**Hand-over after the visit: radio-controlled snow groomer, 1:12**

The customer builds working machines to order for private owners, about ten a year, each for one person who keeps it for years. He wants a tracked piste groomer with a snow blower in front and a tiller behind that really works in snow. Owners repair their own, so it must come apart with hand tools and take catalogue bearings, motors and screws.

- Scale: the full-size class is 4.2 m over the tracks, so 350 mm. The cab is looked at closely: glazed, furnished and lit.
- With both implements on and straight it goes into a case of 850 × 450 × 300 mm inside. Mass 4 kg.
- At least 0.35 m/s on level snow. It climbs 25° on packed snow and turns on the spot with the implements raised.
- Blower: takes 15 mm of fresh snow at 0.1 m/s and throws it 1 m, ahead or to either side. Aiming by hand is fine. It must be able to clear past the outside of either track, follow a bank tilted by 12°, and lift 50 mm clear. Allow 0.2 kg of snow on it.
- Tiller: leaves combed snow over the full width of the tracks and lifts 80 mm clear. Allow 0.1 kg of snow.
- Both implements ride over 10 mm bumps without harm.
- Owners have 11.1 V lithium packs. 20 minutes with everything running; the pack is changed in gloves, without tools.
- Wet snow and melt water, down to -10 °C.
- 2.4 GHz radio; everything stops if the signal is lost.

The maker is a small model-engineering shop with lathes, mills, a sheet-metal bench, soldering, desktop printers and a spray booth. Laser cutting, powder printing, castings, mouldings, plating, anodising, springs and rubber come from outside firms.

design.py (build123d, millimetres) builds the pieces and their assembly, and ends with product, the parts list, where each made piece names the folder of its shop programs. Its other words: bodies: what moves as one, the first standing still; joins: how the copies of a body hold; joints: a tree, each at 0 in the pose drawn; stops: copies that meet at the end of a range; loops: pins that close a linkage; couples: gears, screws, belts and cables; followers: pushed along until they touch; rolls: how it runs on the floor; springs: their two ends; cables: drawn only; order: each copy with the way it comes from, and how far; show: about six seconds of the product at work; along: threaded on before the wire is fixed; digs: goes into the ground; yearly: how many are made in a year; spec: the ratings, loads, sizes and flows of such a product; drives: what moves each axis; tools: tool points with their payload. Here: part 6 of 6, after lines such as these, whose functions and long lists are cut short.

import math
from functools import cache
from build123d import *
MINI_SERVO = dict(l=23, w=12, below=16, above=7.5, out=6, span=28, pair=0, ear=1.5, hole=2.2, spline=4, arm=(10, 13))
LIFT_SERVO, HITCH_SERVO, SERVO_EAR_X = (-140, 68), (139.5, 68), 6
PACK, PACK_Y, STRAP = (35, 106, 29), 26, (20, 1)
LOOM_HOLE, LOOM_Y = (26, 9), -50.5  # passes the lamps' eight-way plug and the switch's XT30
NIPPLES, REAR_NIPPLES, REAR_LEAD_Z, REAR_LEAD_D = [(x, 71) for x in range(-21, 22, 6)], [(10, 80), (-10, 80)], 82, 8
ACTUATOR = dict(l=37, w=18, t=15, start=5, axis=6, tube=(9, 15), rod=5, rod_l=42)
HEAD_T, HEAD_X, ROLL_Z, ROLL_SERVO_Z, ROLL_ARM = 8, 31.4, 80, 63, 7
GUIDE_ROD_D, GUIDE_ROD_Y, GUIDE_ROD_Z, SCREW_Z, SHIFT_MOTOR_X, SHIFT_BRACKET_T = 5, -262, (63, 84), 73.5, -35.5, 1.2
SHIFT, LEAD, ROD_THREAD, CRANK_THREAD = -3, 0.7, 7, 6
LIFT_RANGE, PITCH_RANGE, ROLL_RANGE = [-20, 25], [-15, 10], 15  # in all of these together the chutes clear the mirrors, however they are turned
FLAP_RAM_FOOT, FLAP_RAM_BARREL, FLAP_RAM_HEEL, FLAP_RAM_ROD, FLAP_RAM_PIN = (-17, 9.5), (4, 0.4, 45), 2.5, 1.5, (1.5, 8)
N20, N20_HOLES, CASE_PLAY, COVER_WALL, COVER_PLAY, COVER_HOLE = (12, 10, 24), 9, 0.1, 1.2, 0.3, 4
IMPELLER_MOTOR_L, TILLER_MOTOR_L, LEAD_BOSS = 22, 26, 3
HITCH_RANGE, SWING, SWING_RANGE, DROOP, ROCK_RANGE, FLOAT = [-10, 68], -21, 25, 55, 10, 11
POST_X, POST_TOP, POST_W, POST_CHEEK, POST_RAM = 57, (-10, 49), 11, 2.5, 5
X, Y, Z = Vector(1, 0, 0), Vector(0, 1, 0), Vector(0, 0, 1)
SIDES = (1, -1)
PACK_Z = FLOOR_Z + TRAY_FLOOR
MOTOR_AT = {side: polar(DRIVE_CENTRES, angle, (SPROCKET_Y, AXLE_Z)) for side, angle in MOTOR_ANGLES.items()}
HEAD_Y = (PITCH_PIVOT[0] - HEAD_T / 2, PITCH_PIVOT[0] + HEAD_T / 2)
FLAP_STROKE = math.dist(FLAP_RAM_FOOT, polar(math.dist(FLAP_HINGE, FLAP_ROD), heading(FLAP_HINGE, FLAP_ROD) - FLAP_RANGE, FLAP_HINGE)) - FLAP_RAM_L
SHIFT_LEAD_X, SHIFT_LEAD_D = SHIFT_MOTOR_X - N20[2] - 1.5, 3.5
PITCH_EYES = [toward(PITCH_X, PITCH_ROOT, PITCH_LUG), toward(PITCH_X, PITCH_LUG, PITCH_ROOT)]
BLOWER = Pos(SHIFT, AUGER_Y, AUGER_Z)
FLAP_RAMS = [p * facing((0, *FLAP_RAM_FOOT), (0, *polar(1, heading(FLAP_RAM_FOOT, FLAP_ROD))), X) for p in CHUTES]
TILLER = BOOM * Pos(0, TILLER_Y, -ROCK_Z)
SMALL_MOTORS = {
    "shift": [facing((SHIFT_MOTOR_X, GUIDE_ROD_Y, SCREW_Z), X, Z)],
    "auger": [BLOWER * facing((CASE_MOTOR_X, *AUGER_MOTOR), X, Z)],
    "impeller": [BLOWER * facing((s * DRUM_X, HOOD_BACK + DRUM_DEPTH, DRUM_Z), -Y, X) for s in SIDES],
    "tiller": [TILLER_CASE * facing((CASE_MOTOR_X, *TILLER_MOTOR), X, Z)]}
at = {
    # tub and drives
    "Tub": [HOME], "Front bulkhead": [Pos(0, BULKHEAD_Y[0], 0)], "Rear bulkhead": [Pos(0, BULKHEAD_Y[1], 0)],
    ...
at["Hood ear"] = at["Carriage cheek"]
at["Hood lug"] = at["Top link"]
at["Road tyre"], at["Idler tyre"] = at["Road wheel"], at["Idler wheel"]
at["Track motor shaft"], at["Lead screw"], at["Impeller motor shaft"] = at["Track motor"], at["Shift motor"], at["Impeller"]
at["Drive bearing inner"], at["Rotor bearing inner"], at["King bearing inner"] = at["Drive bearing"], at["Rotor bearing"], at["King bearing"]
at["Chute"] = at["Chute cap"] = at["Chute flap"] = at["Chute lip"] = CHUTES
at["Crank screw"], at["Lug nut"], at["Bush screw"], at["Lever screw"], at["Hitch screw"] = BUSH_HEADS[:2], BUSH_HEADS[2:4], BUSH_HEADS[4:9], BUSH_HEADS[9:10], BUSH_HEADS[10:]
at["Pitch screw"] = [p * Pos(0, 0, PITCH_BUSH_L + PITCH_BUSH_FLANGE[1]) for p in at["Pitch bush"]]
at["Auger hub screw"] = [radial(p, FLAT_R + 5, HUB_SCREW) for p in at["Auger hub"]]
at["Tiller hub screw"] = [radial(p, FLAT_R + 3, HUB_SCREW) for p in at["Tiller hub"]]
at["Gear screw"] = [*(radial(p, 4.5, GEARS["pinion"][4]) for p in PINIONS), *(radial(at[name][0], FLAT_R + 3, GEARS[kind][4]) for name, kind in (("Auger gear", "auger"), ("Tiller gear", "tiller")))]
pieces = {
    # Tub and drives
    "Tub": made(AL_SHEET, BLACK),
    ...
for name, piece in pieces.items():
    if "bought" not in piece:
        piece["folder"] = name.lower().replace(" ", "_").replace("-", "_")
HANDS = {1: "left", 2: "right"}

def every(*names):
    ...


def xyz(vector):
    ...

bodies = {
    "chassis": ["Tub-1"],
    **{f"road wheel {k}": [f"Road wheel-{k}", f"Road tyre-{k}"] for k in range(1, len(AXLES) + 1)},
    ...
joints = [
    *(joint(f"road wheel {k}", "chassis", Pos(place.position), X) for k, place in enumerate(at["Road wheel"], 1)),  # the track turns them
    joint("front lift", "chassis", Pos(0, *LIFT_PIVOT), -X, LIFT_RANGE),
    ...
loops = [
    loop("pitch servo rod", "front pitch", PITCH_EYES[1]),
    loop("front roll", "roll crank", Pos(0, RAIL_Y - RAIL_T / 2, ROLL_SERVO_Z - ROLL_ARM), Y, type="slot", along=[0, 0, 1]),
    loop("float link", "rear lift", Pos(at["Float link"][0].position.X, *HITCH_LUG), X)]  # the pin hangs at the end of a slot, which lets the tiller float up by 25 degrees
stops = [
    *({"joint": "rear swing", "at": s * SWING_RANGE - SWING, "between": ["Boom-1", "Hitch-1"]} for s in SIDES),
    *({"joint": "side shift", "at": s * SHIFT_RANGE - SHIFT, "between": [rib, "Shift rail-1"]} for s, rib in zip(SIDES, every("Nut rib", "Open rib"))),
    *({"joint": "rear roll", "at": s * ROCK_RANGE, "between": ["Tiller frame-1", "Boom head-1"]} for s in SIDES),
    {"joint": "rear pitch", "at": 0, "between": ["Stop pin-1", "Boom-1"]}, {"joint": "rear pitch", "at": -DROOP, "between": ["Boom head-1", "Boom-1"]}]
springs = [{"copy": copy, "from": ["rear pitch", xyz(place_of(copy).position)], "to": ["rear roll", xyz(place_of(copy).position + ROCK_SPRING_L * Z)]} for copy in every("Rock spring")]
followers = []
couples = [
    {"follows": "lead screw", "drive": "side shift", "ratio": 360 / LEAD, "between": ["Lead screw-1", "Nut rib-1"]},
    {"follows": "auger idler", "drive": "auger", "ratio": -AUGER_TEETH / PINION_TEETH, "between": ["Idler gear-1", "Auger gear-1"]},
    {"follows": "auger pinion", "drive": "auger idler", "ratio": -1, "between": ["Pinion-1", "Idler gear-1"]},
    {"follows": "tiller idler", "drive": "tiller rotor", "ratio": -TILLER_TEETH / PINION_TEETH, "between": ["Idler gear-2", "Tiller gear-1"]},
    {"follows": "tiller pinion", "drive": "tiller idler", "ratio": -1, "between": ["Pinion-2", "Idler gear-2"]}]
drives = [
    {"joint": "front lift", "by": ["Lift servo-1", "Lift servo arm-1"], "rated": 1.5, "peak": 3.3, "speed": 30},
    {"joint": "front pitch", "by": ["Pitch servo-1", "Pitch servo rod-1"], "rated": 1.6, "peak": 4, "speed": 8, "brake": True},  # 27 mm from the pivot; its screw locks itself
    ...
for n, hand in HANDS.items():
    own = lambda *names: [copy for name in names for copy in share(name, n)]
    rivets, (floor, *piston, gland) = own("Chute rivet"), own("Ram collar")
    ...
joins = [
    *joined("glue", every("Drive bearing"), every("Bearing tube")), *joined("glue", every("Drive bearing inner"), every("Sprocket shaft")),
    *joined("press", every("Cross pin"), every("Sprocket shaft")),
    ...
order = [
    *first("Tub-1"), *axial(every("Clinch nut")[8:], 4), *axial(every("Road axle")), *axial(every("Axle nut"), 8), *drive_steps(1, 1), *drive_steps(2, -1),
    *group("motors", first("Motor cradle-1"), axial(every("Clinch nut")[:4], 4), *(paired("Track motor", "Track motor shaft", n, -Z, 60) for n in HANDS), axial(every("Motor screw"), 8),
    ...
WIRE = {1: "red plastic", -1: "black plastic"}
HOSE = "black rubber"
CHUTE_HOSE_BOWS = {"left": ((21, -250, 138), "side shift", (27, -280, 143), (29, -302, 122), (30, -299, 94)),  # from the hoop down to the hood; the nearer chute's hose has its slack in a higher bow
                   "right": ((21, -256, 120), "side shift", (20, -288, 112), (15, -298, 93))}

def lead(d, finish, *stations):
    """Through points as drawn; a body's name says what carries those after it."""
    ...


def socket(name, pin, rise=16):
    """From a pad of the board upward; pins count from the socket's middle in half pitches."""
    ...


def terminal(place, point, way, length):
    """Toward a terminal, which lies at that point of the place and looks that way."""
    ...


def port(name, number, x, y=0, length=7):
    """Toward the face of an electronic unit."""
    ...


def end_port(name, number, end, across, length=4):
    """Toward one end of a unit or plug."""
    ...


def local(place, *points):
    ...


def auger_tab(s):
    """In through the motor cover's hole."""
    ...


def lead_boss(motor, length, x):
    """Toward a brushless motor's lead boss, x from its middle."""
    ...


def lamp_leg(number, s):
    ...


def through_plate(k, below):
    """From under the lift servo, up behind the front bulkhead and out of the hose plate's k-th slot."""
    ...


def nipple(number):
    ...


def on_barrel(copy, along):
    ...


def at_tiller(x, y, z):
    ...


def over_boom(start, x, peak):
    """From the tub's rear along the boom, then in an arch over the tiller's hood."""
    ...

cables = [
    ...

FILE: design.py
    *(cable for s in SIDES for cable in (
        lead(2.6, WIRE[s], (-10 + 2.5 * s, PACK_Y + 46, PACK_Z + PACK[2]), (-11 + 2.5 * s, PACK_Y + 46, 66), (-24, PACK_Y + 38, 84 + 2.5 * s), *end_port("Battery plug", 1, 1, 2.5 * s, 6)),
        lead(2.6, WIRE[1], *socket("switch", s, 24), (8.5 + 1.6 * s, LOOM_Y, 80), (8.5 + 1.6 * s, LOOM_Y, 97), *terminal(at["Main switch"][0], (3.5 * s, 0, -17), -Z, 6)),
        lead(2.6, WIRE[s], *socket("track", s, 24), (19 + 2 * s, -44, 64 + 2 * s), (29, -20, 66 + 2.5 * s), *end_port("Track controller", 1, -1, 8 - 2.5 * s)),
        lead(2, WIRE[s], *socket("regulator", s, 22), *port("Regulator", 1, -12 + 1.25 * s, 0, 6)),
        lead(2, WIRE[s], *port("Regulator", 1, 6 + 1.25 * s)[::-1], *port("Receiver", 1, 15 + 1.25 * s, 8)),
        *(lead(1.4, WIRE[s], *socket(name, s, 18), *between, *port("Small controller", k, -9, 5 + 1.2 * s, 5))
          for k, name, between in ((1, "auger", [(-17 + s, -62, 66 + s)]), (2, "impellers", [(-20 + s, -55, 59), (-22 + s, -22, 59)]), (3, "shift", [(-23 + s, -50, 55), (-24 + s, 8, 59)]), (4, "tiller", [(-26 + s, -45, 52), (-31 + s, 0, 56), (-32 + s, 34, 58), (-24 + s, 48, 62)]))),
        lead(2, WIRE[s], *end_port("Track controller", 1, 1, -8 + 1.5 * s)[::-1], (25, 82 + s, 89), (12, 91 + 1.2 * s, 90.5), (-20, 91 + 1.2 * s, 90.5), (-30, 88 + s, 80), (-31, 84 + 6 * (s + 1), 60),
             (-33.8, MOTOR_AT[1][0] + 8 * s, 58), (-33.8, MOTOR_AT[1][0] + 8 * s, MOTOR_AT[1][1])),
        lead(2, WIRE[s], *end_port("Track controller", 1, 1, 1.5 * s)[::-1], (31, 82, 82 + 1.2 * s), (31, 90 + 7 * (s + 1), 89), (33.8, MOTOR_AT[-1][0] + 8 * s, 85), (33.8, MOTOR_AT[-1][0] + 8 * s, MOTOR_AT[-1][1])),
        # to the blower, through the hoop
        lead(2, WIRE[-1], *port("Small controller", 1, 6 + 1.5 * s, -3)[::-1], (-8 + 1.2 * s, -60, 74), (-8 + 1.2 * s, -100, 54), *through_plate(3 + (s > 0), -7 + 1.2 * s), (-6 + 1.5 * s, -196, 87), "front lift", (-17 + 1.2 * s, -218, 103), (-25 + 1.2 * s, -235, 115),
             (-17 + 1.2 * s, -251, 134), (-1 + 1.5 * s, -266 + s, 141), "side shift", (8 + 1.2 * s, -291, 132), (5 + 1.2 * s, -307, 110), *end_port("Implement plug", 1, -1, 1.3 * s, 2)),
        lead(1.4, WIRE[-1], "side shift", *end_port("Implement plug", 1, 1, 1.3 * s, 3)[::-1], *local(BLOWER, (-4, 27, 27 + s), (-28, 32, 21 + s), (-32 + s, 38, 14), (-32 + s, 39, 5), (-38, 52, 3.5 + s), (-44, 57, -5 + s)), *auger_tab(s)),
        lead(2, WIRE[1], *port("Small controller", 2, 6 + 1.5 * s, -3)[::-1], (-21 + 1.2 * s, -20, 72), (-13 + 1.2 * s, -50, 76), (-13 + 1.2 * s, -100, 54), *through_plate(int(s > 0), -15 + 2 * s), (-18 + 1.5 * s, -194, 86), "front lift", (-25 + 1.2 * s, -218, 103), (-32 + 1.2 * s, -235, 115),
             (-22 + 1.2 * s, -251, 131), (6 + 1.5 * s, -264 + s, 135), "side shift", (23 + 1.2 * s, -286, 121), (25 + 1.2 * s, -291, 95), (28 + 1.2 * s, -287, 78), *end_port("Implement plug", 2, -1, -1.3 * s)),
        lead(1.4, WIRE[1], "side shift", *end_port("Implement plug", 2, 1, -1.3 * s, 3)[::-1], *local(BLOWER, (35 + s, 36, -8), (44, 48 + s, -16), (60, 55 + s, -21)), *lead_boss(at["Impeller motor"][0], IMPELLER_MOTOR_L, 1.5 + 0.7 * s)),
        lead(1.4, WIRE[-1], "side shift", *lead_boss(at["Impeller motor"][0], IMPELLER_MOTOR_L, 0.7 * s - 1.5)[::-1], *local(BLOWER, (58, 60 + 0.7 * s, -20), (40, 58 + 0.7 * s, -15), (-40, 58 + 0.7 * s, -15), (-58, 60 + 0.7 * s, -20)),
             *lead_boss(at["Impeller motor"][1], IMPELLER_MOTOR_L, -s)),  # crossed: the impellers turn against each other
        lead(1, WIRE[-1], *port("Small controller", 3, 6 + 1.5 * s, -3)[::-1], (-20 + 0.6 * s, 10, 78), (-20 + 0.6 * s, -24, 80), (-18 + 0.6 * s, -45, 80), (-18 + 0.6 * s, -102, 53), *[(x + 0.55 * s, y, z) for x, y, z in through_plate(2, -10.5)],
             (-13, -194, 80 + s), "front lift", (-30, -210, 88 + s), (-44, -218 + s, 104 + s), (-57, -226 + s, 104 + s), (-61, -233 + s, 80 - s), "front roll", (SHIFT_LEAD_X, -246, SCREW_Z + 0.6 * s), (SHIFT_LEAD_X, -255, SCREW_Z + 0.6 * s),
             *terminal(SMALL_MOTORS["shift"][0], (4 * s, 0, -N20[2] - 1.2), -Y, 3)),
        # to the tiller
        lead(1.8, WIRE[-1], *port("Small controller", 4, 6 + 1.5 * s, -3)[::-1], (-17, 80, 76 + s), (-13 + 1.2 * s, 93, 86), (-12 + 1.2 * s, 106, 88), (-12 + 1.2 * s, 150, 84), (1.2 * s, 172, REAR_LEAD_Z), (1.2 * s, 186, REAR_LEAD_Z), *over_boom(1.2 * s, 1.8 * s - 2, 69 + 5 * s),
             at_tiller(-18 + s, 6 + 3 * s, 48), at_tiller(-11, 1.3 * s, 28), *end_port("Implement plug", 3, -1, -1.3 * s, 4)),
        lead(1.4, WIRE[-1], "rear roll", *end_port("Implement plug", 3, 1, 1.3 * s, 2)[::-1], *local(TILLER, (-36 + s, 8, 18), (-37 + s, 22, 18), (-37 + s, 38, 13), (-33, 43, 11 + s)), *lead_boss(at["Tiller motor"][0], TILLER_MOTOR_L, s)),
        # three-core leads
        lead(2, HOSE, *port("Receiver", 1, 15 + 1.5 * s, -8)[::-1], (6, -45, 77 + 1.2 * s), (26, -28, 78 + 1.2 * s), *end_port("Track controller", 1, -1, -6 - 1.5 * s)))),
    *(lead(2, HOSE, *port("Receiver", 1, 2 + 3 * k, 2, 3)[::-1], (-20, -50, 70 - 2 * k), (-21, at["Small controller"][k - 1].position.Y - 12, 70 - 2 * k), *port("Small controller", k, -2, 0, 5)) for k in range(1, 5)),
    lead(2, HOSE, *port("Receiver", 1, -15, 8)[::-1], (15, -97, 70), (27, -102, 68), (27, LIFT_SERVO[0] + 30, LIFT_SERVO[1])),
    lead(2, HOSE, *port("Receiver", 1, 10, -8)[::-1], (3, -46, 62), (25, -30, 58), (25, 40, 56), (24, 84, 56), (24, 112, 56), (25, 123, 61), (27, 125, 67), (27, HITCH_SERVO[0] - 10, HITCH_SERVO[1])),
    lead(2, HOSE, *port("Receiver", 1, -15, 2)[::-1], (2, -105, 54), *through_plate(6, 2), (17, -188, 72), "front lift", (18, -193, 53), (17, -201, 47), (14, -209, 52), "front pitch", (12, -214, 61), (12, HEAD_Y[1] + MINI_SERVO["ear"] + MINI_SERVO["below"], ROLL_SERVO_Z)),
    lead(2, HOSE, *port("Receiver", 1, -15, -4)[::-1], (-2, -104, 52), *through_plate(5, -1), (11, -194, 79), "pitch servo", (13, -200, 64), *terminal(PITCH_EYES[0], (14, 0, ACTUATOR["axis"]), Z, 5))]
for k, (one, other, side) in enumerate(((4, 3, 1), (1, 2, -1), (7, 8, 1), (5, 6, 0))):  # strings of two lamps
    for s, number in ((1, one), (-1, other)):
        pin = 4 * k - 6 + s
        rise = [*socket("lamps", pin, 22), (pin * 0.45 - 4, -60, 78), (pin * 0.45 - 4, LOOM_Y, 90), (pin * 0.45 - 4, LOOM_Y, 97)]
        legs = lamp_leg(number, s * (side or 1))
        if side:
            across = 4 * k - 4 + s
            cables.append(lead(0.8, WIRE[-1], *rise, (6, -54 + k, 99 + s), (18, -48 + k, 98 + s / 2), *end_port("Cab plug", 1, -1, across)))
            slack = [*end_port("Cab plug", 1, 1, across)[::-1], (66, -38 + k, 99 + s), (64, -33, 107 + k), (20, -33, 116 + k)]
            way = [(pin * 0.45, -32, 128), (side * 10, -28, 152), (side * 56, -28, 157 + s), (side * (62 + s), -28, 175), (side * (61 + s), -28, 220), (side * (59 + s), -32, 231), (side * (55 + s), -44, 234), (legs[0].X, legs[0].Y + 5 + 12 * (k < 2), 232 - 2 * (k < 2))]
            cables.append(lead(0.8, WIRE[-1], *slack, *way, *legs))
        else:
            cables.append(lead(0.8, WIRE[-1], *rise, (s * 14, -54, 99), (s * 21, -60, 97), (s * 22, -140, 97), (s * 54, -158, 100), *legs))
    cables.append(lead(0.8, WIRE[-1], *lamp_leg(one, -(side or 1))[::-1], *([(0, -160, 97)] if not side else []), *lamp_leg(other, side or 1)))

cables += [
    *(lead(1.2, HOSE, *nipple(number), (x, -196, 88 + along / 4), body, *on_barrel(barrel, along))
      for number, x, body, barrel, along in ((8, 25, "left lift link", "Long barrel-1", 22), (7, 20, "left lift link", "Long barrel-1", 5), (1, -25, "right lift link", "Long barrel-2", 22), (2, -20, "right lift link", "Long barrel-2", 5))),
    *(lead(1.2, HOSE, *nipple(number), (x, y, z), "pitch servo", *terminal(PITCH_EYES[0], (along, -ACTUATOR["t"] / 2, 2), -Y, 5)) for number, x, y, z, along in ((4, 0, -192, 82, 18), (5, 0, -197, 97, 38))),
    *(lead(1.2, HOSE, *nipple(number), (9 + 3 * s, -200, 90), "front lift", (16 + 3 * s, -234, 112), *CHUTE_HOSE_BOWS[hand], (SHIFT + s * 52, -299, 89), f"{hand} flap ram",
           *local(FLAP_RAMS[n - 1], (-s * 8, -5, 2), (-s * 2, -6, 14), (0, -6.5, 30)), *terminal(FLAP_RAMS[n - 1], (0, -FLAP_RAM_BARREL[0] / 2, 36), -Y, 2.5)) for (n, hand), s, number in zip(HANDS.items(), SIDES, (6, 3))),
    *(lead(1.8, HOSE, *nipple(number), *over_boom(9 * s, 6 * s, 62 + 4 * s), at_tiller(-18 + 8 * s, 10, 46), at_tiller(s * 24, 10, 34), at_tiller(s * 40, 0, 36), at_tiller(s * (POST_X - POST_W), -6, 35), at_tiller(s * (POST_X - POST_W / 2), -7, 34)) for number, s in zip((9, 10), SIDES))]

product = {
    "name": "Snow groomer, radio-controlled model 1:12", "yearly": 10,
    "pieces": pieces, "bodies": bodies, "joins": joins, "joints": joints, "stops": stops, "loops": loops, "springs": springs, "followers": followers, "couples": couples, "drives": drives,
    "rolls": {"along": [0, -1, 0], "wheels": [[f"{hand} sprocket", f"Sprocket-{n}"] for n, hand in HANDS.items()]},
    "tools": [{"on": "Blower hood-1", "at": xyz(BLOWER.position), "payload_kg": 0.2}, {"on": "Tiller frame-1", "at": xyz(TILLER.position), "payload_kg": 0.1}],  # the snow that they carry
    "digs": every("Blower hood", "Blower side", "Auger case", "Auger case lid", "Left drum", "Right drum", "Auger arm", "Auger paddle", "Right-hand spiral", "Left-hand spiral", "Tiller disc", "Tiller side", "Tiller case", "Tiller case lid", "Left tiller wing", "Right tiller wing", "Finishing mat"),
    "cables": cables, "order": order,
    "show": [
        {"light": True, "move": {"front lift": 20, "front roll": -ROLL_RANGE, "front pitch": 8, "rear lift": HITCH_RANGE[1], "rear pitch": -DROOP, "rear swing": -SWING}, "seconds": 1.3},
        {"move": {"front roll": 0, "side shift": 43, "left chute": 90, "right chute": -90, "left flap ram rod": FLAP_STROKE, "right flap ram rod": FLAP_STROKE}, "seconds": 1.1},
        {"move": {"front lift": -10, "front pitch": 8, "side shift": -SHIFT, "rear lift": 0, "rear pitch": 0, "auger": 360, "tiller rotor": 720}, "seconds": 1.2},
        {"move": {"roll": 300, "auger": 1800, "tiller rotor": 3600, "left impeller": 2880, "right impeller": -2880, **{name: 690 for name in bodies if "road wheel" in name}}, "seconds": 2.6, "steady": True}],
    "spec": {"grams": 4000, "volts": 11.1}}
